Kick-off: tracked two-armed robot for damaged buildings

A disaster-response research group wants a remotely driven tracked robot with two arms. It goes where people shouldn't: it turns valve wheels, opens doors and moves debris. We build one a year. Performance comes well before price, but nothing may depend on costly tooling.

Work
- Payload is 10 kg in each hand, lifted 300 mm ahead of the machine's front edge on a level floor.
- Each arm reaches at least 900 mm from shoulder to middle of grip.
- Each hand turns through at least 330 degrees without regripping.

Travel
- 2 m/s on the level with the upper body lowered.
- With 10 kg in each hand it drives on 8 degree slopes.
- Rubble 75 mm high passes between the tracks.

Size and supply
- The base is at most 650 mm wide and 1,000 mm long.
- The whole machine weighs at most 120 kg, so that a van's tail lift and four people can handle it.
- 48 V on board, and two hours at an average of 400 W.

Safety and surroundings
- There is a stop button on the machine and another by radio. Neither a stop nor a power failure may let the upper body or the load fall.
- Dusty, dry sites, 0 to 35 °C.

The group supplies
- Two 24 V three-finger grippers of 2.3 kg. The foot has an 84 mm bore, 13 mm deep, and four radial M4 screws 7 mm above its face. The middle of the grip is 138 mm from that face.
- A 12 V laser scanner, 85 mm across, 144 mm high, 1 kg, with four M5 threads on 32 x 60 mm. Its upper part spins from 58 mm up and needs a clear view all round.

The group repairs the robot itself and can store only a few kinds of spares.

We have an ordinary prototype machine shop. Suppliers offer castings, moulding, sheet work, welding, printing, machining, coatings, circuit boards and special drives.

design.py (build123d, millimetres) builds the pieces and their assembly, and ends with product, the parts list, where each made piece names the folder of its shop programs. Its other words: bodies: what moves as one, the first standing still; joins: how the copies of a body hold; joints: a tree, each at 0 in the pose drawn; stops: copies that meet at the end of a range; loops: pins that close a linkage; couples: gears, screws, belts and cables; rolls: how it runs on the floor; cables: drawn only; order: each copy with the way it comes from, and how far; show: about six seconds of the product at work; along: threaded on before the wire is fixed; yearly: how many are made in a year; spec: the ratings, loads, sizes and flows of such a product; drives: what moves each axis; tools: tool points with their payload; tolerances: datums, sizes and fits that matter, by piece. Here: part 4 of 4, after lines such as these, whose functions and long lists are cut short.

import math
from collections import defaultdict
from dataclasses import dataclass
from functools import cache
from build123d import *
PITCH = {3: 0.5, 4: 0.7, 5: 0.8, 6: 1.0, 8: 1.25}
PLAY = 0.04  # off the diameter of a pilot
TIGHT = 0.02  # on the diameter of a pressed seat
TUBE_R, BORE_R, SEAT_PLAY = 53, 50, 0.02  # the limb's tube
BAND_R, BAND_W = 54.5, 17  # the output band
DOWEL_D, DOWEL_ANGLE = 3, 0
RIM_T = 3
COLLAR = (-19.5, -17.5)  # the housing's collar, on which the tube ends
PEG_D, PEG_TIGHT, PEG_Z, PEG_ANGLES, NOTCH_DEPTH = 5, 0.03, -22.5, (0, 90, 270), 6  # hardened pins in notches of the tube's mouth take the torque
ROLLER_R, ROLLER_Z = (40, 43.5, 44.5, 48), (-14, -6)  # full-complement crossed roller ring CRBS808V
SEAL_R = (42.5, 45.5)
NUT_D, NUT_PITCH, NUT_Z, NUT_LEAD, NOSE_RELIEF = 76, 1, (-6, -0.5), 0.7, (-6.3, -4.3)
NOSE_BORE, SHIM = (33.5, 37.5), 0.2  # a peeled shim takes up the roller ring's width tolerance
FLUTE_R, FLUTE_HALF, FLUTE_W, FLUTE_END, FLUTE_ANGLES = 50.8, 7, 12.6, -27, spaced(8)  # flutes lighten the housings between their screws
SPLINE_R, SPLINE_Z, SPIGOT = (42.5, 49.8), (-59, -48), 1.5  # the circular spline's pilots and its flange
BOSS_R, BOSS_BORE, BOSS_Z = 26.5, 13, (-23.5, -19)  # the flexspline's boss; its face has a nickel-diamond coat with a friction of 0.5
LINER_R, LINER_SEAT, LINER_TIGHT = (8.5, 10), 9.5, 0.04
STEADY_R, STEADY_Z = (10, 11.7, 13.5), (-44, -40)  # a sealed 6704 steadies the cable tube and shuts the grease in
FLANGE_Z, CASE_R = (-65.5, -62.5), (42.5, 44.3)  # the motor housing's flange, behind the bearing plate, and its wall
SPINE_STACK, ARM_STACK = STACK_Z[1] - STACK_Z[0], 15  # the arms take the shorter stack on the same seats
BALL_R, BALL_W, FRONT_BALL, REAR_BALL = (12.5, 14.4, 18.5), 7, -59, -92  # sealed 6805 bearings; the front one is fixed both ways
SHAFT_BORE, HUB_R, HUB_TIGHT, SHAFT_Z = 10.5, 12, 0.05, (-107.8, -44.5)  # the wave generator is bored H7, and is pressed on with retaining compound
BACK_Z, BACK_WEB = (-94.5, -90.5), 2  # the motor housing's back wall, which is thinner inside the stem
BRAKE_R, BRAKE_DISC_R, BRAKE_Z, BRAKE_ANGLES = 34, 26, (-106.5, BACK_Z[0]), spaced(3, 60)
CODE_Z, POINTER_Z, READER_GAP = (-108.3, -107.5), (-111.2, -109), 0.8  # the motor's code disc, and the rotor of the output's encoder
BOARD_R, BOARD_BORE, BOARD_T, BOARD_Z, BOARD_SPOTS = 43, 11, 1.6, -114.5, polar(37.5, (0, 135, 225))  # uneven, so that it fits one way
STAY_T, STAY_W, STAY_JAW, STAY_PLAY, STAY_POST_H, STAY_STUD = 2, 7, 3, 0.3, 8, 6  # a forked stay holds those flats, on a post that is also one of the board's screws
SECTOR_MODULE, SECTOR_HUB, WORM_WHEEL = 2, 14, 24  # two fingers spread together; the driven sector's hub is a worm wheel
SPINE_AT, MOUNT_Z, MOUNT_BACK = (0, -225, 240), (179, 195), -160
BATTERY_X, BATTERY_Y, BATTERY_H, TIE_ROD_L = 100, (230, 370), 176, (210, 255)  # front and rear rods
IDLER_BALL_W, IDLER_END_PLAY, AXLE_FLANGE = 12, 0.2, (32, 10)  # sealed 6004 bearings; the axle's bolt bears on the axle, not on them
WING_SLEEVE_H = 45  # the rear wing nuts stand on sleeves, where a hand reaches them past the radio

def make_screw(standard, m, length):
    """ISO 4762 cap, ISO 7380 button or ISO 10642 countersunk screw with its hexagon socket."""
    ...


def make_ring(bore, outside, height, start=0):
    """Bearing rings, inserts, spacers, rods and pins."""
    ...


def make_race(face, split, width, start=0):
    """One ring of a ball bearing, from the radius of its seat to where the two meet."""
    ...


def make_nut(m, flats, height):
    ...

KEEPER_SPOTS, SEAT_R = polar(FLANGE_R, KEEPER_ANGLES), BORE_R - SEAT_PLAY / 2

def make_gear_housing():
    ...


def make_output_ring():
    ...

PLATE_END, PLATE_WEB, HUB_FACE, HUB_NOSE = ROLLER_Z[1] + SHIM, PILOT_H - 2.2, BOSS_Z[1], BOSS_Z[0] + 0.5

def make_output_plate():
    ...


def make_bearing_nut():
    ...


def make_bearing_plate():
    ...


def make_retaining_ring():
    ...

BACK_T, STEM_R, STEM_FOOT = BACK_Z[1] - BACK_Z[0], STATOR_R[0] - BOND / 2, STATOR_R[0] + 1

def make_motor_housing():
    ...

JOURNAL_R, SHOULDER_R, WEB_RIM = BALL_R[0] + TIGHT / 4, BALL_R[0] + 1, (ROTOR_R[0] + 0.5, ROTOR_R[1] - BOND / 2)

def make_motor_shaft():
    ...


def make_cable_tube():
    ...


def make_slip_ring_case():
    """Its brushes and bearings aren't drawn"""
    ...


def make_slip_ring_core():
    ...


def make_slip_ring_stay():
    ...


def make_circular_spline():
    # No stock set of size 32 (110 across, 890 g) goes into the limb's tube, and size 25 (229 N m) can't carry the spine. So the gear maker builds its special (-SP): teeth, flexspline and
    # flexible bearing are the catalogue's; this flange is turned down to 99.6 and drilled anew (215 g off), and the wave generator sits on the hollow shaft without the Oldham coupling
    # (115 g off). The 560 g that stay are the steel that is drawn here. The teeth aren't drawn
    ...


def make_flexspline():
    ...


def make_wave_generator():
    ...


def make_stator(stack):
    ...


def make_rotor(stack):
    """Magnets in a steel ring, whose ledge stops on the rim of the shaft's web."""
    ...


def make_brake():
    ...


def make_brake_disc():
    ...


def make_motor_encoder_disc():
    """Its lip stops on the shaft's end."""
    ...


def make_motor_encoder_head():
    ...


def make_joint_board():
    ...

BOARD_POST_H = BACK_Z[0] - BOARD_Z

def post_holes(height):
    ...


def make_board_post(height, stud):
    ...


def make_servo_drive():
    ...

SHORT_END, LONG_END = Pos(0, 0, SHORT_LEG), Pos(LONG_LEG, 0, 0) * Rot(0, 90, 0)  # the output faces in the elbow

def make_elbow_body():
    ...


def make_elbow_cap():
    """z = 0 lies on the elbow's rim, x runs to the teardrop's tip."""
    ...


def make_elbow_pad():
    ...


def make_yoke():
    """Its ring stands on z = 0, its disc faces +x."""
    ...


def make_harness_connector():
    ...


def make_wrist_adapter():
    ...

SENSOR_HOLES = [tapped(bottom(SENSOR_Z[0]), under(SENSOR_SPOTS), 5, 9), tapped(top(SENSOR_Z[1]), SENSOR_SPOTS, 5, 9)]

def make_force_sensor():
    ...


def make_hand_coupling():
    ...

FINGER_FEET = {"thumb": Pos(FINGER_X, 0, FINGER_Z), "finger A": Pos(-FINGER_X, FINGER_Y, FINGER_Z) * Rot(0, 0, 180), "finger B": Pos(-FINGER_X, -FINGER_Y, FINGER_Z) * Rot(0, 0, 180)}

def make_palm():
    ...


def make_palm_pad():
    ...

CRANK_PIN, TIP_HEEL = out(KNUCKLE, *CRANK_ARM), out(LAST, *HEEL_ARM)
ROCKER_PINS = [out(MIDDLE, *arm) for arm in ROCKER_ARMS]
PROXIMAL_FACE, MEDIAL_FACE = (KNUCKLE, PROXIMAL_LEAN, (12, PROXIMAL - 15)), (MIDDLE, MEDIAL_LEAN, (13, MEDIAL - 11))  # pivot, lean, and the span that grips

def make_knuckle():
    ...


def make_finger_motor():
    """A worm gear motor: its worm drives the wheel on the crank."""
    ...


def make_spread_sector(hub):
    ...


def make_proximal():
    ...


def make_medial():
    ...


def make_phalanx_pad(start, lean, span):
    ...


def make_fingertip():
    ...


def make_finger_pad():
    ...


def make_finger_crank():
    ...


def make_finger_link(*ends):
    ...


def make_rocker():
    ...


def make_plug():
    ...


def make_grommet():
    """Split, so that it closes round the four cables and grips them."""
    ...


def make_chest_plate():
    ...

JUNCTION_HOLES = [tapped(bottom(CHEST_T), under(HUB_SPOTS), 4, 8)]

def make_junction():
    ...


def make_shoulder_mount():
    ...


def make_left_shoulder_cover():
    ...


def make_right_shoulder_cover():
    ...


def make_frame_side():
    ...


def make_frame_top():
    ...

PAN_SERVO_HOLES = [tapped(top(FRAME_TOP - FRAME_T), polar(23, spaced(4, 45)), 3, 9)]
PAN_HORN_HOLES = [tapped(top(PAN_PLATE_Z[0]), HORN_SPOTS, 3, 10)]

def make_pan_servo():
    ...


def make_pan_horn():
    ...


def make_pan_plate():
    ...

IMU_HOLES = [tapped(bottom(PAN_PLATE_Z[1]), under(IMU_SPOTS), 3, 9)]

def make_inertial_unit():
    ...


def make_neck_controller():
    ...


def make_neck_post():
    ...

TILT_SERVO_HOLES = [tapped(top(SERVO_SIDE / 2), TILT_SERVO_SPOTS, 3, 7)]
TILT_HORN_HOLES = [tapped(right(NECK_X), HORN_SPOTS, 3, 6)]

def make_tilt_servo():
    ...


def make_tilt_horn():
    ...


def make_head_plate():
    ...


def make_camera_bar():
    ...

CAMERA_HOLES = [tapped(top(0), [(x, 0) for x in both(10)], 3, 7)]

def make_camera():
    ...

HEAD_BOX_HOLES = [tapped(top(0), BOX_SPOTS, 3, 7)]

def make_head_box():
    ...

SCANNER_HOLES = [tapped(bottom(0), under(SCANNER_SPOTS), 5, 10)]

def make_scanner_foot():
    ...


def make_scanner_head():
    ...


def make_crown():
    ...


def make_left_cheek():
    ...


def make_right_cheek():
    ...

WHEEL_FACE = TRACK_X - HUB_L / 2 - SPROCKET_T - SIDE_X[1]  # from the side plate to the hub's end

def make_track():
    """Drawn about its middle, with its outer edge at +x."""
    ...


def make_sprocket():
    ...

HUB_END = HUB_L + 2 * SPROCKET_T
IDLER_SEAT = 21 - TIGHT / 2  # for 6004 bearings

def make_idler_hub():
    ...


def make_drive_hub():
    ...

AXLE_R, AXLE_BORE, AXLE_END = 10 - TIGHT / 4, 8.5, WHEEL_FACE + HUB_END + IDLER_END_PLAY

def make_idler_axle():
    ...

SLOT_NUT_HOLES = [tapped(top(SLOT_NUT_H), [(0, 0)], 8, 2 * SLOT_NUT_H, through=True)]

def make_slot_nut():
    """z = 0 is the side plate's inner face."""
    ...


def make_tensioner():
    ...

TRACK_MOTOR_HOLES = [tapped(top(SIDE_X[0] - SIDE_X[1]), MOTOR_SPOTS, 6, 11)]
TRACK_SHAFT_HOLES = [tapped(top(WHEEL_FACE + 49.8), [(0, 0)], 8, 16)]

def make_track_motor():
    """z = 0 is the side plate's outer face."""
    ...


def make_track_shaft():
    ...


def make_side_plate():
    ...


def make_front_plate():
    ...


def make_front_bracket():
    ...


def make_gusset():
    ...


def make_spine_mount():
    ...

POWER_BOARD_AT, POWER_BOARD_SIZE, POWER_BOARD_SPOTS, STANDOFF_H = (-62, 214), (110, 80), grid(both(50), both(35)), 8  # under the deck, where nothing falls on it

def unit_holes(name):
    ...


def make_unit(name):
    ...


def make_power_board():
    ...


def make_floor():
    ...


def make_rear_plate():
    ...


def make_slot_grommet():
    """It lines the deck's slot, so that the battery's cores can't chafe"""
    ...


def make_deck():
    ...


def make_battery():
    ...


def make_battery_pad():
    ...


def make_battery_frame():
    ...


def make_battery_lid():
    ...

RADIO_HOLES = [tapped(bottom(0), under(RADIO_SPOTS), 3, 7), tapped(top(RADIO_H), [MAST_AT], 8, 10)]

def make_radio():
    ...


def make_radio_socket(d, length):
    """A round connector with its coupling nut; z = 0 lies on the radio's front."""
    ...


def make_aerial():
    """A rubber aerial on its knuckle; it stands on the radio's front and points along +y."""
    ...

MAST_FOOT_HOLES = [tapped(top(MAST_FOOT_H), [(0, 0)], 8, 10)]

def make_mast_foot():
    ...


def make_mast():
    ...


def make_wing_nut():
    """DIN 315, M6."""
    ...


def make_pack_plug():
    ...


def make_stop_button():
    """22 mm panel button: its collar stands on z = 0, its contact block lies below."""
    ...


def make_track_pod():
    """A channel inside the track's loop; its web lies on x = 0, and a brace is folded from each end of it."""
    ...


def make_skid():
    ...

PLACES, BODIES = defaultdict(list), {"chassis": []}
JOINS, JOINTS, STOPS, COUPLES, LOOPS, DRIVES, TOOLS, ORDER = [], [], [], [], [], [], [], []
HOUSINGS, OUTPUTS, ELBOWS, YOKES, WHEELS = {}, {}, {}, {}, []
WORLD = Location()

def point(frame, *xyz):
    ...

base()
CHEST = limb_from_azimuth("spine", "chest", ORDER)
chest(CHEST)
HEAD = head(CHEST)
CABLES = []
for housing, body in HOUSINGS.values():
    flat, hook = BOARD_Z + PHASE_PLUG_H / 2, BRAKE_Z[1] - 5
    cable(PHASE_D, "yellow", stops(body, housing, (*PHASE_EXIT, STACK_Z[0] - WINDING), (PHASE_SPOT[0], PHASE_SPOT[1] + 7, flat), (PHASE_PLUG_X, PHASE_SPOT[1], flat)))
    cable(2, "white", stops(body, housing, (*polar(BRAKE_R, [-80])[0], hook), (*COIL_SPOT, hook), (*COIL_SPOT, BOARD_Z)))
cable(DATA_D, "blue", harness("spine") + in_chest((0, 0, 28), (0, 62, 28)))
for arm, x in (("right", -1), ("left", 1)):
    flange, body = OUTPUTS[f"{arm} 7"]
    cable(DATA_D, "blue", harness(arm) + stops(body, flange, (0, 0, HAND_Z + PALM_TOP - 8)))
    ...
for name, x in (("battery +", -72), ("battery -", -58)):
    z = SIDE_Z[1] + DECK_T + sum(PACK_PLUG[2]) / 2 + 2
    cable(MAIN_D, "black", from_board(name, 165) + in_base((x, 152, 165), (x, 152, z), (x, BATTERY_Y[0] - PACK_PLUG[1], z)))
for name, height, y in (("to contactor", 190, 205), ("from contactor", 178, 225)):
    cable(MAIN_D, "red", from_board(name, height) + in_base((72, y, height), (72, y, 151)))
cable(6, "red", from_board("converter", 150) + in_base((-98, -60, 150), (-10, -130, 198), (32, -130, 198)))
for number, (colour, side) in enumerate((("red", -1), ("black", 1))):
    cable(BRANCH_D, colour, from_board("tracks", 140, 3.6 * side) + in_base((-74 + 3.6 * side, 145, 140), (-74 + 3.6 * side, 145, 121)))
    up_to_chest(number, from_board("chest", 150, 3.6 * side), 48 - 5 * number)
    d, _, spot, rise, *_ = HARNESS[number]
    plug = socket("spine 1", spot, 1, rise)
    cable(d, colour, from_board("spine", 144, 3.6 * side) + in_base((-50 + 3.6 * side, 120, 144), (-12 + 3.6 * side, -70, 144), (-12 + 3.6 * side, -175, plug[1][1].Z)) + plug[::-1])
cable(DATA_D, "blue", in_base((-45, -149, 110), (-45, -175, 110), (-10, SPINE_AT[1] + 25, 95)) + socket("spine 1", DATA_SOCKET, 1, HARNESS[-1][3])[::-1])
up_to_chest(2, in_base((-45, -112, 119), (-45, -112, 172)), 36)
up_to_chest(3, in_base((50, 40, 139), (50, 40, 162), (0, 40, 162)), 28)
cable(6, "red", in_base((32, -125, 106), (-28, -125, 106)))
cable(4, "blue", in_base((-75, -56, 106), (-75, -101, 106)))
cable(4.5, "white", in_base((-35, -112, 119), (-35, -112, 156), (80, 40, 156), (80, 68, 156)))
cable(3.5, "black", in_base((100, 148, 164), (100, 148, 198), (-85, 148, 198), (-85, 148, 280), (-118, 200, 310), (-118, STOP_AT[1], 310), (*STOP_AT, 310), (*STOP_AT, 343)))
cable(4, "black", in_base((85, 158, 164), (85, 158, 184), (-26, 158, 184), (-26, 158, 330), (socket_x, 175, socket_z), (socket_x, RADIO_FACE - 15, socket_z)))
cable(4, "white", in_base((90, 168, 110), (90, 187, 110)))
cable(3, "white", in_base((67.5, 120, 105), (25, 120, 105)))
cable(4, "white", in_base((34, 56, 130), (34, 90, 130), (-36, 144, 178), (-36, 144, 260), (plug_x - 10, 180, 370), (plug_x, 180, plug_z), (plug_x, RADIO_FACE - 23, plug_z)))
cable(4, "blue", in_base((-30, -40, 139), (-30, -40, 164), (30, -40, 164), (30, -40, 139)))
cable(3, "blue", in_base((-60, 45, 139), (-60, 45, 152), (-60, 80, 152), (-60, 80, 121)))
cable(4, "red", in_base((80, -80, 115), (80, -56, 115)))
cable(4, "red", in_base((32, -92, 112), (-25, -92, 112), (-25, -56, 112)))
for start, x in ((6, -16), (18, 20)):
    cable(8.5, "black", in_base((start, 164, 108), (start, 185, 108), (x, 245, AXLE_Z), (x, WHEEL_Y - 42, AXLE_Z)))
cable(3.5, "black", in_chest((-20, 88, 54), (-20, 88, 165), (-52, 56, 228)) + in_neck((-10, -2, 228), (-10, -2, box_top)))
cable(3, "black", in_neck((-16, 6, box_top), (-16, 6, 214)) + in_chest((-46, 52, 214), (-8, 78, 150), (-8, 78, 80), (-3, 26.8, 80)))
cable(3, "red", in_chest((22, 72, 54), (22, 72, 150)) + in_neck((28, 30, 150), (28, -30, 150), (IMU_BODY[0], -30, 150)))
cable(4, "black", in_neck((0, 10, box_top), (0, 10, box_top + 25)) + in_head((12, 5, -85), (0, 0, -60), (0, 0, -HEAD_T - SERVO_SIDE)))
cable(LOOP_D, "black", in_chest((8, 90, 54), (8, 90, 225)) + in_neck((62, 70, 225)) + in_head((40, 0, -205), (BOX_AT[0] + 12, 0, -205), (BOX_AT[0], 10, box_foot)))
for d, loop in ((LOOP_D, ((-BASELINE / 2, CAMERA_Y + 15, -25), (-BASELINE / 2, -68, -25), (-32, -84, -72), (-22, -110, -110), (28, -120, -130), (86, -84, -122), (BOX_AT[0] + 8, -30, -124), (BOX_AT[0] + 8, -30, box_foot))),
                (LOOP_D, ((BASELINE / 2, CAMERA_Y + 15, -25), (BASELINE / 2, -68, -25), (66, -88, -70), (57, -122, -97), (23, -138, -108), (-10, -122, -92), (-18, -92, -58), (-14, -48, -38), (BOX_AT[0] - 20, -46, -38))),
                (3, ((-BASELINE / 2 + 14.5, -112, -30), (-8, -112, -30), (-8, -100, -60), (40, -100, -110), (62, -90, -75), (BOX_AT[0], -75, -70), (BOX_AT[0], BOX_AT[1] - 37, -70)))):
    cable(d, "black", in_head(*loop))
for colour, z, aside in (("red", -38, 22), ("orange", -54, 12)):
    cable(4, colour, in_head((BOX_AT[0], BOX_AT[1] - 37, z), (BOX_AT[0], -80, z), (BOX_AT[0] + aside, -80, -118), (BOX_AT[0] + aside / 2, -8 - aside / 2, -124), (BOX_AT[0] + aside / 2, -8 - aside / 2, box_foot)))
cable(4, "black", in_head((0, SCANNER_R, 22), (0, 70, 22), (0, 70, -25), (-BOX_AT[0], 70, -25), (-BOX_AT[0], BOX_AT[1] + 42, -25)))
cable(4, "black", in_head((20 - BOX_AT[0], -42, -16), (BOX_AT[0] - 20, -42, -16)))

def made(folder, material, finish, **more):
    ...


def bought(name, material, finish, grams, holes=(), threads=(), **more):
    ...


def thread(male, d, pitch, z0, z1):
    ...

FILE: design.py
def seats(face, *rounds, places=()):
    """Tolerances of a turned piece: the face and the first round seat are its datums, the other seats run true to them. places: shoulders that set a gap."""
    features = [{"at": [0, r, z], "size": size, "ra": 0.8, **({"position": 0.03} if k else {})} for k, (r, z, size) in enumerate(rounds)]
    return {"general": "ISO 2768-fH", "datums": [[0, *face], features[0]["at"]], "features": features + [{"at": [0, r, z], "place": 0.05} for r, z in places]}


def bores(*frames):
    """Tolerances of the bores that take actuators."""
    features = [{"at": point(frame, -BORE_R, 0, PEG_Z), "size": "H7", "ra": 1.6} for frame in frames]
    return {"general": "ISO 2768-mK", "datums": [point(frames[0], -BORE_R - 2, 0, COLLAR[0]), features[0]["at"]], "features": features}


def posture(angles):
    return {f"{limb} {k + 1}": angle for limb in angles for k, angle in enumerate(angles[limb])}


CARRY = {"spine": (12, 5, 14, 30, 16, 27, -31), "right": (11, -82, -32, 57, 16, 35, 0), "left": (-7, 85, 37, -71, -16, -37, 0)}  # the chest over the tracks' middle and the elbows back
REACH = {"spine": (-1, 5, 13, 32, 21, 29, -29), "right": (-8, 27, -50, 13, 82, 35, -30), "left": (-1, 13, 16, -29, -39, -59, 48)}
TURN = {"spine": (-1, 4, 13, 31, 21, 29, -35), "right": (-48, 59, -63, 7, 132, 15, 10), "left": (8, 28, -14, -49, -40, -88, 83)}
WRAP = {"proximal": 36, "medial": 58, "tip": 28}
STRONG, ALLOY, SHEET = "aluminium 7075-T6", "aluminium 6061-T6", "aluminium 5052-H32"
BLACK, GREY, BRIGHT = "#2b2c30 anodised", "#8c8c88 anodised", "aluminium"
REDUCER = "strain wave reducer of size 32, 160:1, the gear maker's special component set CSG-32-160-2A-SP: flange turned to 99.6, rigid hollow hub, friction-coated boss"
ROLLER, STEADY = "full-complement crossed roller bearing CRBS808V 80x96x8, 15.5 kN static", "sealed ball bearing 6704-2RS 20x27x4"
IDLER_BEARING = "sealed ball bearing 6004-2RS 20x42x12"
SPINE_MOTOR = "frameless brushless outer-rotor motor 84 x 20, 48 V, 2.1 N m lasting at 8.5 A, 4.3 N m peak at 17.5 A"
SLIP_RING = "capsule slip ring 16.8 x 70, 60 V, 36 gold rings of 2 A wired as 2 x 24 A, 100 Mbit Ethernet with screen and 3 x 4 A, with leads and keyed plugs"
MOTOR, BRAKE = "frameless brushless outer-rotor motor 84 x 15, 48 V, 1.6 N m lasting at 6.5 A, 4.3 N m peak at 17.5 A", "spring-applied brake 48 V 6 W, 3 N m, 68 across, hollow, with a floating disc"
OPTICAL, ABSOLUTE = "optical incremental encoder kit, 4096 lines", "capacitive absolute ring encoder, 19 bit"
GRIPPER = "Robotiq 3-Finger Adaptive Gripper 24 V, four motors, each with a worm gearbox and an encoder"
GEAR_MOTOR = "brushless planetary gear motor 48 V 400 W, 20:1, with encoder and 1.5 N m spring-applied brake"
SERVO, SCANNER = "servo actuator 24 V 20 W with absolute encoder, 5 N m", "Velodyne HDL-32E laser scanner 12 V 12 W with motor and encoder"
PACK = "lithium-ion battery pack 48 V 25 Ah with protection, thermistor, 60 A fuse, main switch, charging socket and keyed plug"
RADIO = "radio link and two-channel wireless stop receiver with reset contact, 12 V 6 W"

if __name__ == "__main__":
    assembly = Compound(children=[
        *[at * make_elbow_body() for at in PLACES["Elbow body"]],  # Elbow body
        *[at * make_yoke() for at in PLACES["Yoke"]],  # Yoke
        *[at * make_elbow_cap() for at in PLACES["Elbow cap"]],  # Elbow cap
        *[at * make_elbow_pad() for at in PLACES["Elbow pad"]],  # Elbow pad
        *[at * make_gear_housing() for at in PLACES["Gear housing"]],  # Gear housing
        *[at * make_bearing_nut() for at in PLACES["Bearing nut"]],  # Bearing nut
        *[at * make_output_ring() for at in PLACES["Output ring"]],  # Output ring
        *[at * make_output_plate() for at in PLACES["Output plate"]],  # Output plate
        *[at * make_motor_housing() for at in PLACES["Motor housing"]],  # Motor housing
        *[at * make_bearing_plate() for at in PLACES["Bearing plate"]],  # Bearing plate
        *[at * make_motor_shaft() for at in PLACES["Motor shaft"]],  # Motor shaft
        *[at * make_cable_tube() for at in PLACES["Cable tube"]],  # Cable tube
        *[at * make_joint_board() for at in PLACES["Joint board"]],  # Joint board
        *[at * make_ring(2 * ROLLER_R[0], 2 * ROLLER_R[1], 8, ROLLER_Z[0]) for at in PLACES["Crossed roller inner ring"]],  # Crossed roller inner ring
        *[at * make_ring(2 * ROLLER_R[2], 2 * ROLLER_R[3], 8, ROLLER_Z[0]) for at in PLACES["Crossed roller outer ring"]],  # Crossed roller outer ring
        *[at * make_ring(2 * SEAL_R[1], 2 * ROLLER_R[3] - 0.2, SHIM, ROLLER_Z[1]) for at in PLACES["Bearing shim"]],  # Bearing shim
        *[at * make_ring(2 * SEAL_R[0], 2 * SEAL_R[1], 2.6, 0.2 - BAND_W) for at in PLACES["Lip seal"]],  # Lip seal
        *[at * make_circular_spline() for at in PLACES["Circular spline"]],  # Circular spline
        *[at * make_flexspline() for at in PLACES["Flexspline"]],  # Flexspline
        *[at * make_wave_generator() for at in PLACES["Wave generator"]],  # Wave generator
        *[at * make_stator(ARM_STACK) for at in PLACES["Motor stator"]],  # Motor stator
        *[at * make_rotor(ARM_STACK) for at in PLACES["Motor rotor"]],  # Motor rotor
        *[at * make_stator(SPINE_STACK) for at in PLACES["Spine motor stator"]],  # Spine motor stator
        *[at * make_rotor(SPINE_STACK) for at in PLACES["Spine motor rotor"]],  # Spine motor rotor
        *[at * make_race(BALL_R[0], BALL_R[1], BALL_W) for at in PLACES["Motor bearing inner ring"]],  # Motor bearing inner ring
        *[at * make_race(BALL_R[2], BALL_R[1], BALL_W) for at in PLACES["Motor bearing outer ring"]],  # Motor bearing outer ring
        *[at * make_race(STEADY_R[0], STEADY_R[1], STEADY_Z[1] - STEADY_Z[0], STEADY_Z[0]) for at in PLACES["Tube bearing inner ring"]],  # Tube bearing inner ring
        *[at * make_race(STEADY_R[2], STEADY_R[1], STEADY_Z[1] - STEADY_Z[0], STEADY_Z[0]) for at in PLACES["Tube bearing outer ring"]],  # Tube bearing outer ring
        *[at * make_retaining_ring() for at in PLACES["Retaining ring"]],  # Retaining ring
        *[at * make_ring(2 * BALL_R[2] - 4, 2 * BALL_R[2] - 0.4, 1, REAR_BALL - 1) for at in PLACES["Wave spring"]],  # Wave spring
        *[at * make_brake() for at in PLACES["Brake"]],  # Brake
        *[at * make_brake_disc() for at in PLACES["Brake disc"]],  # Brake disc
        *[at * make_motor_encoder_disc() for at in PLACES["Motor encoder disc"]],  # Motor encoder disc
        *[at * make_motor_encoder_head() for at in PLACES["Motor encoder head"]],  # Motor encoder head
        *[at * make_ring(2 * LINER_SEAT, 35, POINTER_Z[1] - POINTER_Z[0], POINTER_Z[0]) for at in PLACES["Output encoder rotor"]],  # Output encoder rotor
        *[at * make_ring(2 * BOARD_BORE, 35, POINTER_Z[0] - READER_GAP - BOARD_Z, BOARD_Z) for at in PLACES["Output encoder stator"]],  # Output encoder stator
        *[at * make_servo_drive() for at in PLACES["Servo drive"]],  # Servo drive
        *[at * make_board_post(BOARD_POST_H, BACK_T) for at in PLACES["Board post, thread lock"]],  # Board post, thread lock
        *[at * make_board_post(STAY_POST_H, STAY_STUD) for at in PLACES["Stay post, thread lock"]],  # Stay post, thread lock
        *[at * make_slip_ring_case() for at in PLACES["Slip ring case"]],  # Slip ring case
        *[at * make_slip_ring_core() for at in PLACES["Slip ring core"]],  # Slip ring core
        *[at * make_slip_ring_stay() for at in PLACES["Slip ring stay"]],  # Slip ring stay
        *[at * make_ring(0, DOWEL_D, 10) for at in PLACES["Dowel"]],  # Dowel
        *[at * make_ring(0, PEG_D, 10) for at in PLACES["Torque pin"]],  # Torque pin
        *[at * make_harness_connector() for at in PLACES["Harness connector"]],  # Harness connector
        *[at * make_wrist_adapter() for at in PLACES["Wrist adapter"]],  # Wrist adapter
        *[at * make_hand_coupling() for at in PLACES["Hand coupling"]],  # Hand coupling
        *[at * make_force_sensor() for at in PLACES["Force sensor"]],  # Force sensor
        *[at * make_palm() for at in PLACES["Gripper palm"]],  # Gripper palm
        *[at * make_palm_pad() for at in PLACES["Gripper palm pad"]],  # Gripper palm pad
        *[at * make_knuckle() for at in PLACES["Finger knuckle"]],  # Finger knuckle
        *[at * make_finger_motor() for at in PLACES["Finger motor"]],  # Finger motor
        *[at * make_spread_sector(WORM_WHEEL) for at in PLACES["Driven spread sector"]],  # Driven spread sector
        *[at * make_spread_sector(SECTOR_HUB) for at in PLACES["Finger spread sector"]],  # Finger spread sector
        *[at * make_proximal() for at in PLACES["Finger proximal phalanx"]],  # Finger proximal phalanx
        *[at * make_medial() for at in PLACES["Finger medial phalanx"]],  # Finger medial phalanx
        *[at * make_fingertip() for at in PLACES["Fingertip"]],  # Fingertip
        *[at * make_finger_pad() for at in PLACES["Finger pad"]],  # Finger pad
        *[at * make_phalanx_pad(*PROXIMAL_FACE) for at in PLACES["Finger proximal pad"]],  # Finger proximal pad
        *[at * make_phalanx_pad(*MEDIAL_FACE) for at in PLACES["Finger medial pad"]],  # Finger medial pad
        *[at * make_finger_crank() for at in PLACES["Finger crank"]],  # Finger crank
        *[at * make_finger_link(CRANK_PIN, ROCKER_PINS[0]) for at in PLACES["Finger lower link"]],  # Finger lower link
        *[at * make_rocker() for at in PLACES["Finger rocker"]],  # Finger rocker
        *[at * make_finger_link(ROCKER_PINS[1], TIP_HEEL) for at in PLACES["Finger upper link"]],  # Finger upper link
        *[at * make_plug() for at in PLACES["Wrist plug"]],  # Wrist plug
        *[at * make_chest_plate() for at in PLACES["Chest plate"]],  # Chest plate
        *[at * make_frame_side() for at in PLACES["Frame side"]],  # Frame side
        *[at * make_frame_top() for at in PLACES["Frame top"]],  # Frame top
        *[at * make_pan_plate() for at in PLACES["Pan plate"]],  # Pan plate
        *[at * make_neck_post() for at in PLACES["Neck post"]],  # Neck post
        *[at * make_head_plate() for at in PLACES["Head plate"]],  # Head plate
        *[at * make_camera_bar() for at in PLACES["Camera bar"]],  # Camera bar
        *[at * make_shoulder_mount() for at in PLACES["Shoulder mount"]],  # Shoulder mount
        *[at * make_left_shoulder_cover() for at in PLACES["Left shoulder cover"]],  # Left shoulder cover
        *[at * make_right_shoulder_cover() for at in PLACES["Right shoulder cover"]],  # Right shoulder cover
        *[at * make_crown() for at in PLACES["Crown"]],  # Crown
        *[at * make_left_cheek() for at in PLACES["Left cheek"]],  # Left cheek
        *[at * make_right_cheek() for at in PLACES["Right cheek"]],  # Right cheek
        *[at * make_junction() for at in PLACES["Bus junction"]],  # Bus junction
        *[at * make_pan_servo() for at in PLACES["Pan servo"]],  # Pan servo
        *[at * make_pan_horn() for at in PLACES["Pan servo horn"]],  # Pan servo horn
        *[at * make_tilt_servo() for at in PLACES["Tilt servo"]],  # Tilt servo
        *[at * make_tilt_horn() for at in PLACES["Tilt servo horn"]],  # Tilt servo horn
        *[at * make_inertial_unit() for at in PLACES["Inertial unit"]],  # Inertial unit
        *[at * make_neck_controller() for at in PLACES["Neck controller"]],  # Neck controller
        *[at * make_camera() for at in PLACES["Camera"]],  # Camera
        *[at * make_head_box() for at in PLACES["Camera hub"]],  # Camera hub
        *[at * make_head_box() for at in PLACES["Scanner interface"]],  # Scanner interface
        *[at * make_scanner_foot() for at in PLACES["Laser scanner foot"]],  # Laser scanner foot
        *[at * make_scanner_head() for at in PLACES["Laser scanner head"]],  # Laser scanner head
        *[at * make_side_plate() for at in PLACES["Side plate"]],  # Side plate
        *[at * make_front_plate() for at in PLACES["Front plate"]],  # Front plate
        *[at * make_gusset() for at in PLACES["Gusset"]],  # Gusset

        *[at * make_spine_mount() for at in PLACES["Spine mount"]],  # Spine mount
        *[at * make_tensioner() for at in PLACES["Tensioner"]],  # Tensioner
        *[at * make_idler_hub() for at in PLACES["Idler hub"]],  # Idler hub
        *[at * make_drive_hub() for at in PLACES["Drive hub"]],  # Drive hub
        *[at * make_front_bracket() for at in PLACES["Front bracket"]],  # Front bracket
        *[at * make_idler_axle() for at in PLACES["Idler axle"]],  # Idler axle
        *[at * make_slot_nut() for at in PLACES["Slot nut"]],  # Slot nut
        *[at * make_floor() for at in PLACES["Floor"]],  # Floor
        *[at * make_rear_plate() for at in PLACES["Rear plate"]],  # Rear plate
        *[at * make_deck() for at in PLACES["Deck"]],  # Deck
        *[at * make_battery_lid() for at in PLACES["Battery lid"]],  # Battery lid
        *[at * make_battery_frame() for at in PLACES["Battery frame"]],  # Battery frame
        *[at * make_track_pod() for at in PLACES["Track pod"]],  # Track pod
        *[at * make_sprocket() for at in PLACES["Sprocket"]],  # Sprocket
        *[at * make_skid() for at in PLACES["Skid"]],  # Skid
        *[at * make_grommet() for at in PLACES["Cable grommet"]],  # Cable grommet
        *[at * make_slot_grommet() for at in PLACES["Slot grommet"]],  # Slot grommet
        *[at * make_track() for at in PLACES["Track"]],  # Track
        *[at * make_track_motor() for at in PLACES["Track motor"]],  # Track motor
        *[at * make_track_shaft() for at in PLACES["Track motor shaft"]],  # Track motor shaft
        *[at * make_race(10, 13.5, IDLER_BALL_W) for at in PLACES["Idler bearing inner ring"]],  # Idler bearing inner ring
        *[at * make_race(21, 13.5, IDLER_BALL_W) for at in PLACES["Idler bearing outer ring"]],  # Idler bearing outer ring
        *[at * make_ring(8.4, 24, 2) for at in PLACES["End washer"]],  # End washer
        *[at * make_power_board() for at in PLACES["Power board"]],  # Power board
        *[at * make_unit("Computer") for at in PLACES["Computer"]],  # Computer
        *[at * make_unit("Track controller") for at in PLACES["Track controller"]],  # Track controller
        *[at * make_unit("Converter") for at in PLACES["Converter"]],  # Converter
        *[at * make_unit("Contactor") for at in PLACES["Contactor"]],  # Contactor
        *[at * make_unit("Safety relay") for at in PLACES["Safety relay"]],  # Safety relay
        *[at * make_unit("Base junction") for at in PLACES["Base junction"]],  # Base junction
        *[at * make_battery() for at in PLACES["Battery"]],  # Battery
        *[at * make_pack_plug() for at in PLACES["Battery plug"]],  # Battery plug
        *[at * make_battery_pad() for at in PLACES["Battery pad"]],  # Battery pad
        *[at * make_radio() for at in PLACES["Radio"]],  # Radio
        *[at * make_radio_socket(20, 12) for at in PLACES["Radio socket"]],  # Radio socket
        *[at * make_radio_socket(18, 20) for at in PLACES["Radio plug"]],  # Radio plug
        *[at * make_aerial() for at in PLACES["Radio aerial"]],  # Radio aerial
        *[at * make_mast_foot() for at in PLACES["Antenna foot"]],  # Antenna foot
        *[at * make_mast() for at in PLACES["Antenna"]],  # Antenna
        *[at * make_stop_button() for at in PLACES["Emergency stop button"]],  # Emergency stop button
        *[at * make_nut(22, 28, 6) for at in PLACES["Stop button nut"]],  # Stop button nut
        *[at * make_ring(0, 6, TIE_ROD_L[0], -TIE_ROD_L[0]) for at in PLACES["Front tie rod"]],  # Front tie rod
        *[at * make_ring(0, 6, TIE_ROD_L[1], -TIE_ROD_L[1]) for at in PLACES["Tie rod"]],  # Tie rod
        *[at * make_ring(6.4, 10, WING_SLEEVE_H) for at in PLACES["Rod sleeve"]],  # Rod sleeve
        *[at * make_wing_nut() for at in PLACES["Wing nut M6"]],  # Wing nut M6
        *[at * make_nut(6, 10, 5.2) for at in PLACES["Nut M6, thread lock"]],  # Nut M6, thread lock
        *[at * make_nut(4, 7, 3.2) for at in PLACES["Nut M4"]],  # Nut M4
        *[at * make_ring(3, 4.2, STANDOFF_H) for at in PLACES["Board standoff"]],  # Board standoff
        *[at * make_ring(3, 4, 4, -4) for at in PLACES["Insert M3"]],  # Insert M3
        *[at * make_ring(4, 5, 6, -6) for at in PLACES["Insert M4"]],  # Insert M4
        *[at * make_screw("ISO7380", 4, 8) for at in PLACES["Button screw M4x8, thread lock"]],  # Button screw M4x8, thread lock
        *[at * make_screw("ISO7380", 4, 10) for at in PLACES["Button screw M4x10, thread lock"]],  # Button screw M4x10, thread lock
        *[at * make_screw("ISO4762", 3, 6) for at in PLACES["Cap screw M3x6, thread lock"]],  # Cap screw M3x6, thread lock
        *[at * make_screw("ISO4762", 3, 12) for at in PLACES["Cap screw M3x12, thread lock"]],  # Cap screw M3x12, thread lock
        *[at * make_screw("ISO4762", 3, 16) for at in PLACES["Cap screw M3x16, thread lock"]],  # Cap screw M3x16, thread lock
        *[at * make_screw("ISO4762", 4, 12) for at in PLACES["Cap screw M4x12, thread lock"]],  # Cap screw M4x12, thread lock
        *[at * make_screw("ISO4762", 4, 16) for at in PLACES["Cap screw M4x16, thread lock"]],  # Cap screw M4x16, thread lock
        *[at * make_screw("ISO4762", 4, 20) for at in PLACES["Cap screw M4x20, thread lock"]],  # Cap screw M4x20, thread lock
        *[at * make_screw("ISO4762", 4, 25) for at in PLACES["Cap screw M4x25, thread lock"]],  # Cap screw M4x25, thread lock
        *[at * make_screw("ISO4762", 5, 10) for at in PLACES["Cap screw M5x10, thread lock"]],  # Cap screw M5x10, thread lock
        *[at * make_screw("ISO4762", 5, 12) for at in PLACES["Cap screw M5x12, thread lock"]],  # Cap screw M5x12, thread lock
        *[at * make_screw("ISO4762", 5, 16) for at in PLACES["Cap screw M5x16, thread lock"]],  # Cap screw M5x16, thread lock
        *[at * make_screw("ISO4762", 5, 20) for at in PLACES["Cap screw M5x20, thread lock"]],  # Cap screw M5x20, thread lock
        *[at * make_screw("ISO4762", 5, 25) for at in PLACES["Cap screw M5x25, thread lock"]],  # Cap screw M5x25, thread lock
        *[at * make_screw("ISO4762", 6, 16) for at in PLACES["Cap screw M6x16, thread lock"]],  # Cap screw M6x16, thread lock
        *[at * make_screw("ISO4762", 8, 16) for at in PLACES["Cap screw M8x16, thread lock"]],  # Cap screw M8x16, thread lock
        *[at * make_screw("ISO4762", 8, 45) for at in PLACES["Cap screw M8x45, thread lock"]],  # Cap screw M8x45, thread lock
        *[at * make_screw("ISO4762", 8, 140) for at in PLACES["Cap screw M8x140, thread lock"]],  # Cap screw M8x140, thread lock
        *[at * make_screw("ISO10642", 3, 8) for at in PLACES["Countersunk screw M3x8, thread lock"]],  # Countersunk screw M3x8, thread lock
        *[at * make_screw("ISO10642", 3, 10) for at in PLACES["Countersunk screw M3x10, thread lock"]],  # Countersunk screw M3x10, thread lock
        *[at * make_screw("ISO10642", 3, 12) for at in PLACES["Countersunk screw M3x12, thread lock"]],  # Countersunk screw M3x12, thread lock
        *[at * make_screw("ISO10642", 3, 16) for at in PLACES["Countersunk screw M3x16, thread lock"]],  # Countersunk screw M3x16, thread lock
        *[at * make_screw("ISO10642", 4, 10) for at in PLACES["Countersunk screw M4x10, thread lock"]],  # Countersunk screw M4x10, thread lock
        *[at * make_screw("ISO10642", 4, 16) for at in PLACES["Countersunk screw M4x16, thread lock"]],  # Countersunk screw M4x16, thread lock
        *[at * make_screw("ISO10642", 5, 16) for at in PLACES["Countersunk screw M5x16, thread lock"]],  # Countersunk screw M5x16, thread lock
        *[at * make_screw("ISO10642", 5, 20) for at in PLACES["Countersunk screw M5x20, thread lock"]],  # Countersunk screw M5x20, thread lock
        *[at * make_screw("ISO10642", 8, 16) for at in PLACES["Countersunk screw M8x16, thread lock"]],  # Countersunk screw M8x16, thread lock
    ])

product = {
    "name": "Tracked dual-arm mobile manipulator robot",
    "yearly": 1,
    "pieces": {
        "Elbow body": made("elbow_body", STRONG, BLACK),
        "Yoke": made("yoke", STRONG, BLACK),
        "Elbow cap": made("elbow_cap", "PA12", "#dcdcda plastic"),
        "Elbow pad": made("elbow_pad", "rubber NR", "#3a3634 rubber"),
        "Gear housing": made("gear_housing", STRONG, BLACK, threads=thread(True, NUT_D, NUT_PITCH, NUT_Z[1] - NUT_LEAD, NOSE_RELIEF[1])),
        "Bearing nut": made("bearing_nut", STRONG, GREY, threads=thread(False, NUT_D, NUT_PITCH, *NUT_Z)),
        "Output ring": made("output_ring", STRONG, GREY),
        "Output plate": made("output_plate", STRONG, GREY),
        "Motor housing": made("motor_housing", STRONG, BRIGHT),
        "Bearing plate": made("bearing_plate", STRONG, BRIGHT),
        "Motor shaft": made("motor_shaft", STRONG, GREY),
        "Cable tube": made("cable_tube", ALLOY, BRIGHT),
        "Slip ring stay": made("slip_ring_stay", SHEET, BRIGHT),
        "Joint board": made("joint_board", "FR4", "green plastic"),
        "Crossed roller inner ring": bought(ROLLER, "steel", "steel", 61),
        "Crossed roller outer ring": bought(ROLLER, "steel", "steel", 67),
        "Bearing shim": bought("laminated shim ring 91 x 95.8 x 0.4, peeled to suit", "stainless steel", "steel", 1),
        "Lip seal": bought("rotary lip seal 85x91x2.6 NBR", "rubber NBR", "black rubber", 3),
        "Circular spline": bought(REDUCER, "steel", "steel", 210),
        "Flexspline": bought(REDUCER, "steel", "steel", 115),
        "Wave generator": bought(REDUCER, "steel", "steel", 235),
        "Motor stator": bought(MOTOR, "steel", "copper", 232),
        "Motor rotor": bought(MOTOR, "steel", "steel", 126),
        "Spine motor stator": bought(SPINE_MOTOR, "steel", "copper", 298),
        "Spine motor rotor": bought(SPINE_MOTOR, "steel", "steel", 143),
        "Motor bearing inner ring": {"bought": "BEARING 6805", "grams": 7},
        "Motor bearing outer ring": {"bought": "BEARING 6805", "grams": 15},
        "Tube bearing inner ring": bought(STEADY, "steel", "steel", 3),
        "Tube bearing outer ring": bought(STEADY, "steel", "steel", 3),
        "Retaining ring": bought("retaining ring (circlip) for a 37 mm bore, 1.1 thick", "spring steel", "steel", 2, flexible=True),
        "Wave spring": bought("wave spring for a 37 mm bearing, free height 2.4", "spring steel", "steel", 1, flexible=True),
        "Brake": bought(BRAKE, "steel", "blackened steel", 182),
        "Brake disc": bought(BRAKE, "steel", "steel", 28),
        "Motor encoder disc": bought(OPTICAL, "aluminium", "chrome", 4),
        "Motor encoder head": bought(OPTICAL, "PBT-GF30", "black plastic", 1),
        "Output encoder rotor": bought(ABSOLUTE, "PBT-GF30", "black plastic", 3),
        "Output encoder stator": bought(ABSOLUTE, "PBT-GF30", "blue plastic", 3),
        "Servo drive": bought("EtherCAT servo drive module 48 V 20 A with safe torque off and a non-volatile turn count, 35 x 30", "aluminium", "aluminium", 22),
        "Board post, thread lock": bought("hexagon spacer M3 x 20, male and female", "aluminium", "aluminium", 1.4, post_holes(BOARD_POST_H), threads=thread(True, 3, PITCH[3], BOARD_POST_H, BOARD_POST_H + BACK_T)),
        "Stay post, thread lock": bought("hexagon spacer M3 x 8, male and female", "aluminium", "aluminium", 0.6, post_holes(STAY_POST_H), threads=thread(True, 3, PITCH[3], STAY_POST_H, STAY_POST_H + STAY_STUD)),
        "Slip ring case": bought(SLIP_RING, "PBT-GF30", "black plastic", 18),
        "Slip ring core": bought(SLIP_RING, "PBT-GF30", "black plastic", 8),
        "Dowel": {"bought": "ISO2338 3x10"},
        "Torque pin": bought("hardened dowel pin ISO 8734 5 m6 x 10", "steel", "steel", 1.5),
        "Harness connector": bought("keyed in-line cable plug and socket, latching, 2 x 23 A and 8 signal contacts", "PA6", "black plastic", 9),
        "Wrist adapter": made("wrist_adapter", ALLOY, BRIGHT),
        "Hand coupling": made("hand_coupling", ALLOY, BRIGHT),
        "Force sensor": bought("six-axis force and torque sensor 85 mm, 24 V, EtherCAT", "aluminium", "#b8862c paint", 400, SENSOR_HOLES),
        "Gripper palm": bought(GRIPPER, "aluminium", "#26272b paint", 1300),
        "Gripper palm pad": bought(GRIPPER, "rubber", "black rubber", 12),
        "Finger knuckle": bought(GRIPPER, "aluminium", "#26272b paint", 45),
        "Finger motor": bought(GRIPPER, "steel", "steel", 60),
        "Driven spread sector": bought(GRIPPER, "steel", "steel", 26),
        "Finger spread sector": bought(GRIPPER, "steel", "steel", 19),
        "Finger proximal phalanx": bought(GRIPPER, "aluminium", "#26272b paint", 64),
        "Finger medial phalanx": bought(GRIPPER, "aluminium", "#26272b paint", 42),
        "Fingertip": bought(GRIPPER, "aluminium", "aluminium", 41),
        "Finger pad": bought(GRIPPER, "rubber", "black rubber", 3),
        "Finger proximal pad": bought(GRIPPER, "rubber", "black rubber", 2),
        "Finger medial pad": bought(GRIPPER, "rubber", "black rubber", 1),
        "Finger crank": bought(GRIPPER, "steel", "blackened steel", 17),
        "Finger lower link": bought(GRIPPER, "aluminium", "#26272b paint", 20),
        "Finger rocker": bought(GRIPPER, "steel", "blackened steel", 12),
        "Finger upper link": bought(GRIPPER, "aluminium", "#26272b paint", 12),
        "Wrist plug": bought("keyed cable plug XT30", "PA6", "#c8a02c plastic", 3),
        "Chest plate": made("chest_plate", ALLOY, BRIGHT),
        "Frame side": made("frame_side", ALLOY, BRIGHT),
        "Frame top": made("frame_top", ALLOY, BRIGHT),
        "Pan plate": made("pan_plate", ALLOY, BRIGHT),
        "Neck post": made("neck_post", ALLOY, BRIGHT),
        "Head plate": made("head_plate", ALLOY, BRIGHT),
        "Camera bar": made("camera_bar", ALLOY, BRIGHT),
        "Shoulder mount": made("shoulder_mount", ALLOY, BLACK),
        "Left shoulder cover": made("left_shoulder_cover", "PA12", "#2b2c30 plastic"),
        "Right shoulder cover": made("right_shoulder_cover", "PA12", "#2b2c30 plastic"),
        "Crown": made("crown", "PA12", "#2b2c30 plastic"),
        "Left cheek": made("left_cheek", "PA12", "#2b2c30 plastic"),
        "Right cheek": made("right_cheek", "PA12", "#2b2c30 plastic"),
        "Bus junction": bought("EtherCAT junction and power distributor, 48 V 30 A with two 20 A fuses, 24 V and 12 V with 3 A fuses", "aluminium", "#34509c paint", 130, JUNCTION_HOLES),
        "Pan servo": bought(SERVO, "aluminium", "#a8a8a8 paint", 300, PAN_SERVO_HOLES),
        "Pan servo horn": bought(SERVO, "aluminium", "aluminium", 40, PAN_HORN_HOLES),
        "Tilt servo": bought(SERVO, "aluminium", "black paint", 290, TILT_SERVO_HOLES),
        "Tilt servo horn": bought(SERVO, "aluminium", "aluminium", 50, TILT_HORN_HOLES),
        "Inertial unit": bought("inertial measurement unit 12 V 1 W", "aluminium", "#b4b4b0 paint", 70, IMU_HOLES),
        "Neck controller": bought("two-axis controller for the pan and tilt servos, 24 V 2 A, EtherCAT", "aluminium", "#55565a paint", 90),
        "Camera": bought("colour camera 29 x 29 with lens, 12 V 3 W", "aluminium", "black paint", 95, CAMERA_HOLES),
        "Camera hub": bought("Ethernet switch for the cameras, 12 V 4 W", "ABS", "#5a2420 plastic", 120, HEAD_BOX_HOLES),
        "Scanner interface": bought("scanner interface box 12 V", "ABS", "black plastic", 120, HEAD_BOX_HOLES),
        "Laser scanner foot": bought(SCANNER, "aluminium", "aluminium", 400, SCANNER_HOLES),
        "Laser scanner head": bought(SCANNER, "aluminium", "aluminium", 600),
        "Side plate": made("side_plate", ALLOY, BRIGHT),
        "Front plate": made("front_plate", ALLOY, BRIGHT),
        "Gusset": made("gusset", ALLOY, BRIGHT),
        "Spine mount": made("spine_mount", ALLOY, BRIGHT),
        "Tensioner": made("tensioner", ALLOY, BRIGHT),
        "Idler hub": made("idler_hub", ALLOY, BRIGHT),
        "Drive hub": made("drive_hub", ALLOY, BRIGHT),
        "Front bracket": made("front_bracket", ALLOY, GREY),
        "Idler axle": made("idler_axle", STRONG, BRIGHT),
        "Floor": made("floor", SHEET, BRIGHT),
        "Rear plate": made("rear_plate", SHEET, BRIGHT),
        "Deck": made("deck", SHEET, BLACK),
        "Battery lid": made("battery_lid", SHEET, BLACK),
        "Battery frame": made("battery_frame", SHEET, BLACK),
        "Track pod": made("track_pod", SHEET, BLACK),
        "Sprocket": made("sprocket", "acetal (POM)", "#8e8e8c plastic"),
        "Skid": made("skid", "acetal (POM)", "black plastic"),
        "Cable grommet": bought("split strain-relief grommet 28 x 18 for four cables", "rubber NBR", "black rubber", 5),
        "Slot grommet": bought("oblong open grommet for an 80 x 28 slot in 3 mm sheet", "rubber NBR", "black rubber", 4),
        "Track": bought("reinforced rubber track belt, 152 wide, 31 cleats at 63.5 mm pitch", "rubber", "#232325 rubber", 3200),
        "Track motor": bought(GEAR_MOTOR, "aluminium", "black paint", 1750, TRACK_MOTOR_HOLES),
        "Track motor shaft": bought(GEAR_MOTOR, "steel", "steel", 450, TRACK_SHAFT_HOLES),
        "Idler bearing inner ring": bought(IDLER_BEARING, "steel", "steel", 25),
        "Idler bearing outer ring": bought(IDLER_BEARING, "steel", "steel", 44),
        "Slot nut": bought("long T-slot nut M8 x 10, 30 long", "steel", "blackened steel", 30, SLOT_NUT_HOLES),
        "End washer": bought("washer ISO 7093 M8", "steel", "zinc steel", 6),
        "Power board": made("power_board", "FR4", "green plastic"),
        "Computer": bought("fanless computer 12 V 35 W with Ethernet and EtherCAT", "aluminium", "black paint", 550, unit_holes("Computer")),
        "Track controller": bought("two-channel brushless motor controller 48 V 2 x 30 A with safe torque off, brake outputs and brake chopper", "aluminium", "#8c2420 paint", 420, unit_holes("Track controller")),
        "Converter": bought("DC/DC converter 48 V to 24 V 12 A and 12 V 12 A", "aluminium", "white paint", 650, unit_holes("Converter")),
        "Contactor": bought("DC contactor 48 V 100 A with precharge and a mirror contact, coil 24 V 2 W", "aluminium", "black plastic", 200, unit_holes("Contactor")),
        "Safety relay": bought("two-channel safety relay 24 V with monitored reset, contactor feedback and a delayed pair of contacts, 8 A", "PA6", "#e0c020 plastic", 200, unit_holes("Safety relay")),
        "Base junction": bought("EtherCAT junction and distributor for 24 V and 12 V, with 3 A and 8 A fuses", "aluminium", "#34509c paint", 100, unit_holes("Base junction")),
        "Battery": bought(PACK, "ABS", "#8f7560 paint", 7200),
        "Battery plug": bought(PACK, "PC", "black plastic", 40),
        "Battery pad": bought("soft foam rubber sheet 4 mm, squeezed to 3", "rubber foam", "black rubber", 20),
        "Radio": bought(RADIO, "ABS", "#303134 plastic", 420, RADIO_HOLES),
        "Radio socket": bought(RADIO, "brass", "brass", 14),
        "Radio plug": bought(RADIO, "steel", "steel", 18),
        "Radio aerial": bought(RADIO, "rubber", "black rubber", 15),
        "Antenna foot": bought("antenna foot with M8 stud and socket", "PA6", "black plastic", 40, MAST_FOOT_HOLES, threads=thread(True, 8, 1.25, 0, -8)),
        "Antenna": bought("rod antenna 2.4 GHz", "ABS", "white plastic", 75, threads=thread(True, 8, 1.25, 0, -8)),
        "Emergency stop button": bought("emergency stop button 22 mm, latching, 2 NC, 48 V 2 A", "PA6", "#c0281e plastic", 45, threads=thread(True, 22, 1.5, 0, -16)),
        "Stop button nut": bought("panel nut M22x1.5", "PA6", "black plastic", 2, threads=thread(False, 22, 1.5, 0, 6)),
        "Front tie rod": {"bought": "ROD M6x210"},
        "Tie rod": {"bought": "ROD M6x255"},
        "Rod sleeve": bought("round spacer 10 x 6.4 x 45", "aluminium", "aluminium", 6),
        "Wing nut M6": bought("wing nut DIN 315 M6 with a nylon insert", "steel", "zinc steel", 8, threads=thread(False, 6, PITCH[6], 0, 8)),
        "Nut M6, thread lock": {"bought": "ISO4032 M6"},
        "Nut M4": {"bought": "ISO4032 M4"},
        "Board standoff": {"bought": "STANDOFF M3x8"},
        "Insert M3": {"bought": "INSERT M3x4"},
        "Insert M4": {"bought": "INSERT M4x6"},
        "Button screw M4x8, thread lock": {"bought": "ISO7380 M4x8", "finish": "blackened steel"},
        "Button screw M4x10, thread lock": {"bought": "ISO7380 M4x10", "finish": "blackened steel"},
        "Cap screw M3x6, thread lock": {"bought": "ISO4762 M3x6", "finish": "blackened steel"},
        "Cap screw M3x12, thread lock": {"bought": "ISO4762 M3x12", "finish": "blackened steel"},
        "Cap screw M3x16, thread lock": {"bought": "ISO4762 M3x16", "finish": "blackened steel"},
        "Cap screw M4x12, thread lock": {"bought": "ISO4762 M4x12", "finish": "blackened steel"},
        "Cap screw M4x16, thread lock": {"bought": "ISO4762 M4x16", "finish": "blackened steel"},
        "Cap screw M4x20, thread lock": {"bought": "ISO4762 M4x20", "finish": "blackened steel"},
        "Cap screw M4x25, thread lock": {"bought": "ISO4762 M4x25", "finish": "blackened steel"},
        "Cap screw M5x10, thread lock": {"bought": "ISO4762 M5x10", "finish": "blackened steel"},
        "Cap screw M5x12, thread lock": {"bought": "ISO4762 M5x12", "finish": "blackened steel"},
        "Cap screw M5x16, thread lock": {"bought": "ISO4762 M5x16", "finish": "blackened steel"},
        "Cap screw M5x20, thread lock": {"bought": "ISO4762 M5x20", "finish": "blackened steel"},
        "Cap screw M5x25, thread lock": {"bought": "ISO4762 M5x25", "finish": "blackened steel"},
        "Cap screw M6x16, thread lock": {"bought": "ISO4762 M6x16", "finish": "blackened steel"},
        "Cap screw M8x16, thread lock": {"bought": "ISO4762 M8x16", "finish": "blackened steel"},
        "Cap screw M8x45, thread lock": {"bought": "ISO4762 M8x45", "finish": "blackened steel"},
        "Cap screw M8x140, thread lock": {"bought": "ISO4762 M8x140", "finish": "blackened steel"},
        "Countersunk screw M3x8, thread lock": {"bought": "ISO10642 M3x8", "finish": "blackened steel"},
        "Countersunk screw M3x10, thread lock": {"bought": "ISO10642 M3x10", "finish": "blackened steel"},
        "Countersunk screw M3x12, thread lock": {"bought": "ISO10642 M3x12", "finish": "blackened steel"},
        "Countersunk screw M3x16, thread lock": {"bought": "ISO10642 M3x16", "finish": "blackened steel"},
        "Countersunk screw M4x10, thread lock": {"bought": "ISO10642 M4x10", "finish": "blackened steel"},
        "Countersunk screw M4x16, thread lock": {"bought": "ISO10642 M4x16", "finish": "blackened steel"},
        "Countersunk screw M5x16, thread lock": {"bought": "ISO10642 M5x16", "finish": "blackened steel"},
        "Countersunk screw M5x20, thread lock": {"bought": "ISO10642 M5x20", "finish": "blackened steel"},
        "Countersunk screw M8x16, thread lock": {"bought": "ISO10642 M8x16", "finish": "blackened steel"},
    },
    "bodies": BODIES, "joins": JOINS, "joints": JOINTS, "stops": STOPS, "couples": COUPLES, "loops": LOOPS, "drives": DRIVES, "tools": TOOLS, "order": ORDER,
    "rolls": {"along": [0, -1, 0], "wheels": WHEELS},
    "tolerances": {"Gear housing": seats((SEAL_R[0] - 1, ROLLER_Z[0]), (ROLLER_R[0] + TIGHT / 2, ROLLER_Z[0] + 4, "h6"), (SPLINE_R[0], SPLINE_Z[1] + 1, "H7"), (SEAT_R, FLUTE_END + 1, "h6"),
                                         places=[(SPLINE_R[0] + 1, SPLINE_Z[1])]),
                   "Output ring": seats((BAND_R - 1, -RIM_T), (ROLLER_R[3], ROLLER_Z[0] + 4, "H6")),
                   "Output plate": seats((BAND_R - 1, -RIM_T), (ROLLER_R[3] - PLAY / 2, -RIM_T - 1, "h6"), (BOSS_BORE - PLAY / 2, BOSS_Z[1] - 2, "h6"), (LINER_SEAT, BOSS_Z[1], "H7"),
                                         places=[(BOSS_BORE + 2, HUB_FACE), (LINER_R[1] + 1, HUB_NOSE)]),
                   "Bearing plate": seats((SPLINE_R[0] + 1, SPLINE_Z[0]), (BALL_R[2], FRONT_BALL + 3, "H6"), (SPLINE_R[0], SPLINE_Z[0] - 1, "H7"), (CASE_R[0] - PLAY / 2, FLANGE_Z[1] - 0.7, "h6"),
                                          places=[(BALL_R[2] - 0.7, FRONT_BALL), (CASE_R[0] + 1, FLANGE_Z[1])]),
                   "Motor housing": seats((CASE_R[0] + 1, FLANGE_Z[1]), (CASE_R[0], FLANGE_Z[1] - 1, "H7"), (BALL_R[2], REAR_BALL + 3, "H6"), places=[(BRAKE_R, BACK_Z[0])]),
                   "Motor shaft": seats((BALL_R[0] + 0.5, FRONT_BALL), (JOURNAL_R, FRONT_BALL + 3, "h6"), (HUB_R + HUB_TIGHT / 2, SHAFT_Z[1] - 4, "h6"), (JOURNAL_R, REAR_BALL + 3, "h6"),
                                        places=[(SHAFT_BORE + 0.6, SHAFT_Z[0])]),
                   "Cable tube": seats((LINER_R[1] - 0.25, HUB_NOSE), (LINER_SEAT + LINER_TIGHT / 2, BOSS_Z[1], "h6"), (LINER_R[1] - TIGHT / 4, STEADY_Z[0] + 2, "h6"), places=[(LINER_R[1] - 0.3, POINTER_Z[1])]),
                   "Idler hub": seats((IDLER_SEAT - 1, IDLER_BALL_W), (IDLER_SEAT, IDLER_BALL_W / 2, "H7"), (IDLER_SEAT, HUB_END - IDLER_BALL_W / 2, "H7"), places=[(IDLER_SEAT - 1, HUB_END - IDLER_BALL_W)]),
                   "Idler axle": seats((AXLE_R + 1.5, WHEEL_FACE), (AXLE_R, WHEEL_FACE + IDLER_BALL_W / 2, "h6"), places=[(AXLE_R - 2, AXLE_END)]),
                   "Elbow body": bores(SHORT_END, LONG_END), "Shoulder mount": bores(WORLD), "Spine mount": bores(Pos(SPINE_AT))},

    # Supply. Battery: 48 V 25 Ah, through its own 60 A fuse and main switch and 10 mm2 cores to screw terminals on the power board, and from there through the contactor.
    #   48 V drive rail, by XT60 plugs: 30 A fuse and 4 mm2 to the track controller, which draws 30 A at most (two motors with their encoders and brakes, a cable of 2.5 mm2 each);
    #     20 A and 2.5 mm2 to the spine; 30 A and 4 mm2 by the orange cores to the chest's junction, and there 20 A and 2.5 mm2 to each arm. A limb's plugs bear 23 A and its slip rings 24; one joint
    #     at peak torque and full speed draws 20 A, and the controller slows a limb to stay under its fuse. Each joint board feeds its servo drive (8.5 A lasting, 17.5 A peak;
    #     yellow lead of 1 mm2 with an MR30 plug) and switches its brake (white lead); both encoders are soldered to it. The track controller's chopper takes what the motors give back.
    #   24 V 12 A and 12 V 12 A from the converter, behind a 10 A fuse, to the base's junction; from there behind 8 A fuses by the blue cable (1.5 mm2) to the chest's; the black one is Ethernet.
    #     24 V logic and the enable line run with EtherCAT in the limbs' blue cables, each behind 3 A: logic to the drives and force sensors.
    #     12 V: computers, radio, inertial unit, and by the thick neck cable camera hub, cameras and scanner. No fans.
    #   Stop: both contacts of the button and both of the radio stop lie in the safety relay's two channels. At once it cuts the enable line, which is the 24 V of every joint drive's torque-off
    #     input, of every joint brake's switch, of the grippers (whose worms keep their hold), and of the neck's servo controller (the thin neck cable), and has the track controller ramp down.
    #     Its delayed contacts then take that controller's enable away and open the contactor, whose mirror contact it watches. So all brakes set, whatever the motors give back.
    #     It closes again only on the reset button of the radio's handset. Computers and sensors stay on.
    # Plugs on the boards and the ties that lace the cables together aren't drawn
    "cables": CABLES,
    "show": [{"move": {**posture(CARRY), "scanner": 1350}, "seconds": 1.5},
             {"move": {"roll": 300, "scanner": 2430, "head pan": -25, "head tilt": -20}, "seconds": 1.2},
             {"move": {**posture(REACH), "scanner": 4050, "head pan": 0, "head tilt": 0}, "seconds": 1.8},
             {"move": {**{f"{side} {finger} {part}": angle for side in ("right", "left") for finger in FINGER_FEET for part, angle in WRAP.items()}, "scanner": 4770}, "seconds": 0.8},
             {"move": {**posture(TURN), "scanner": 5850}, "seconds": 1.2}],
    "spec": {"grams": 90700, "volts": 48, "watts": 400, "run_hours": 2},
}
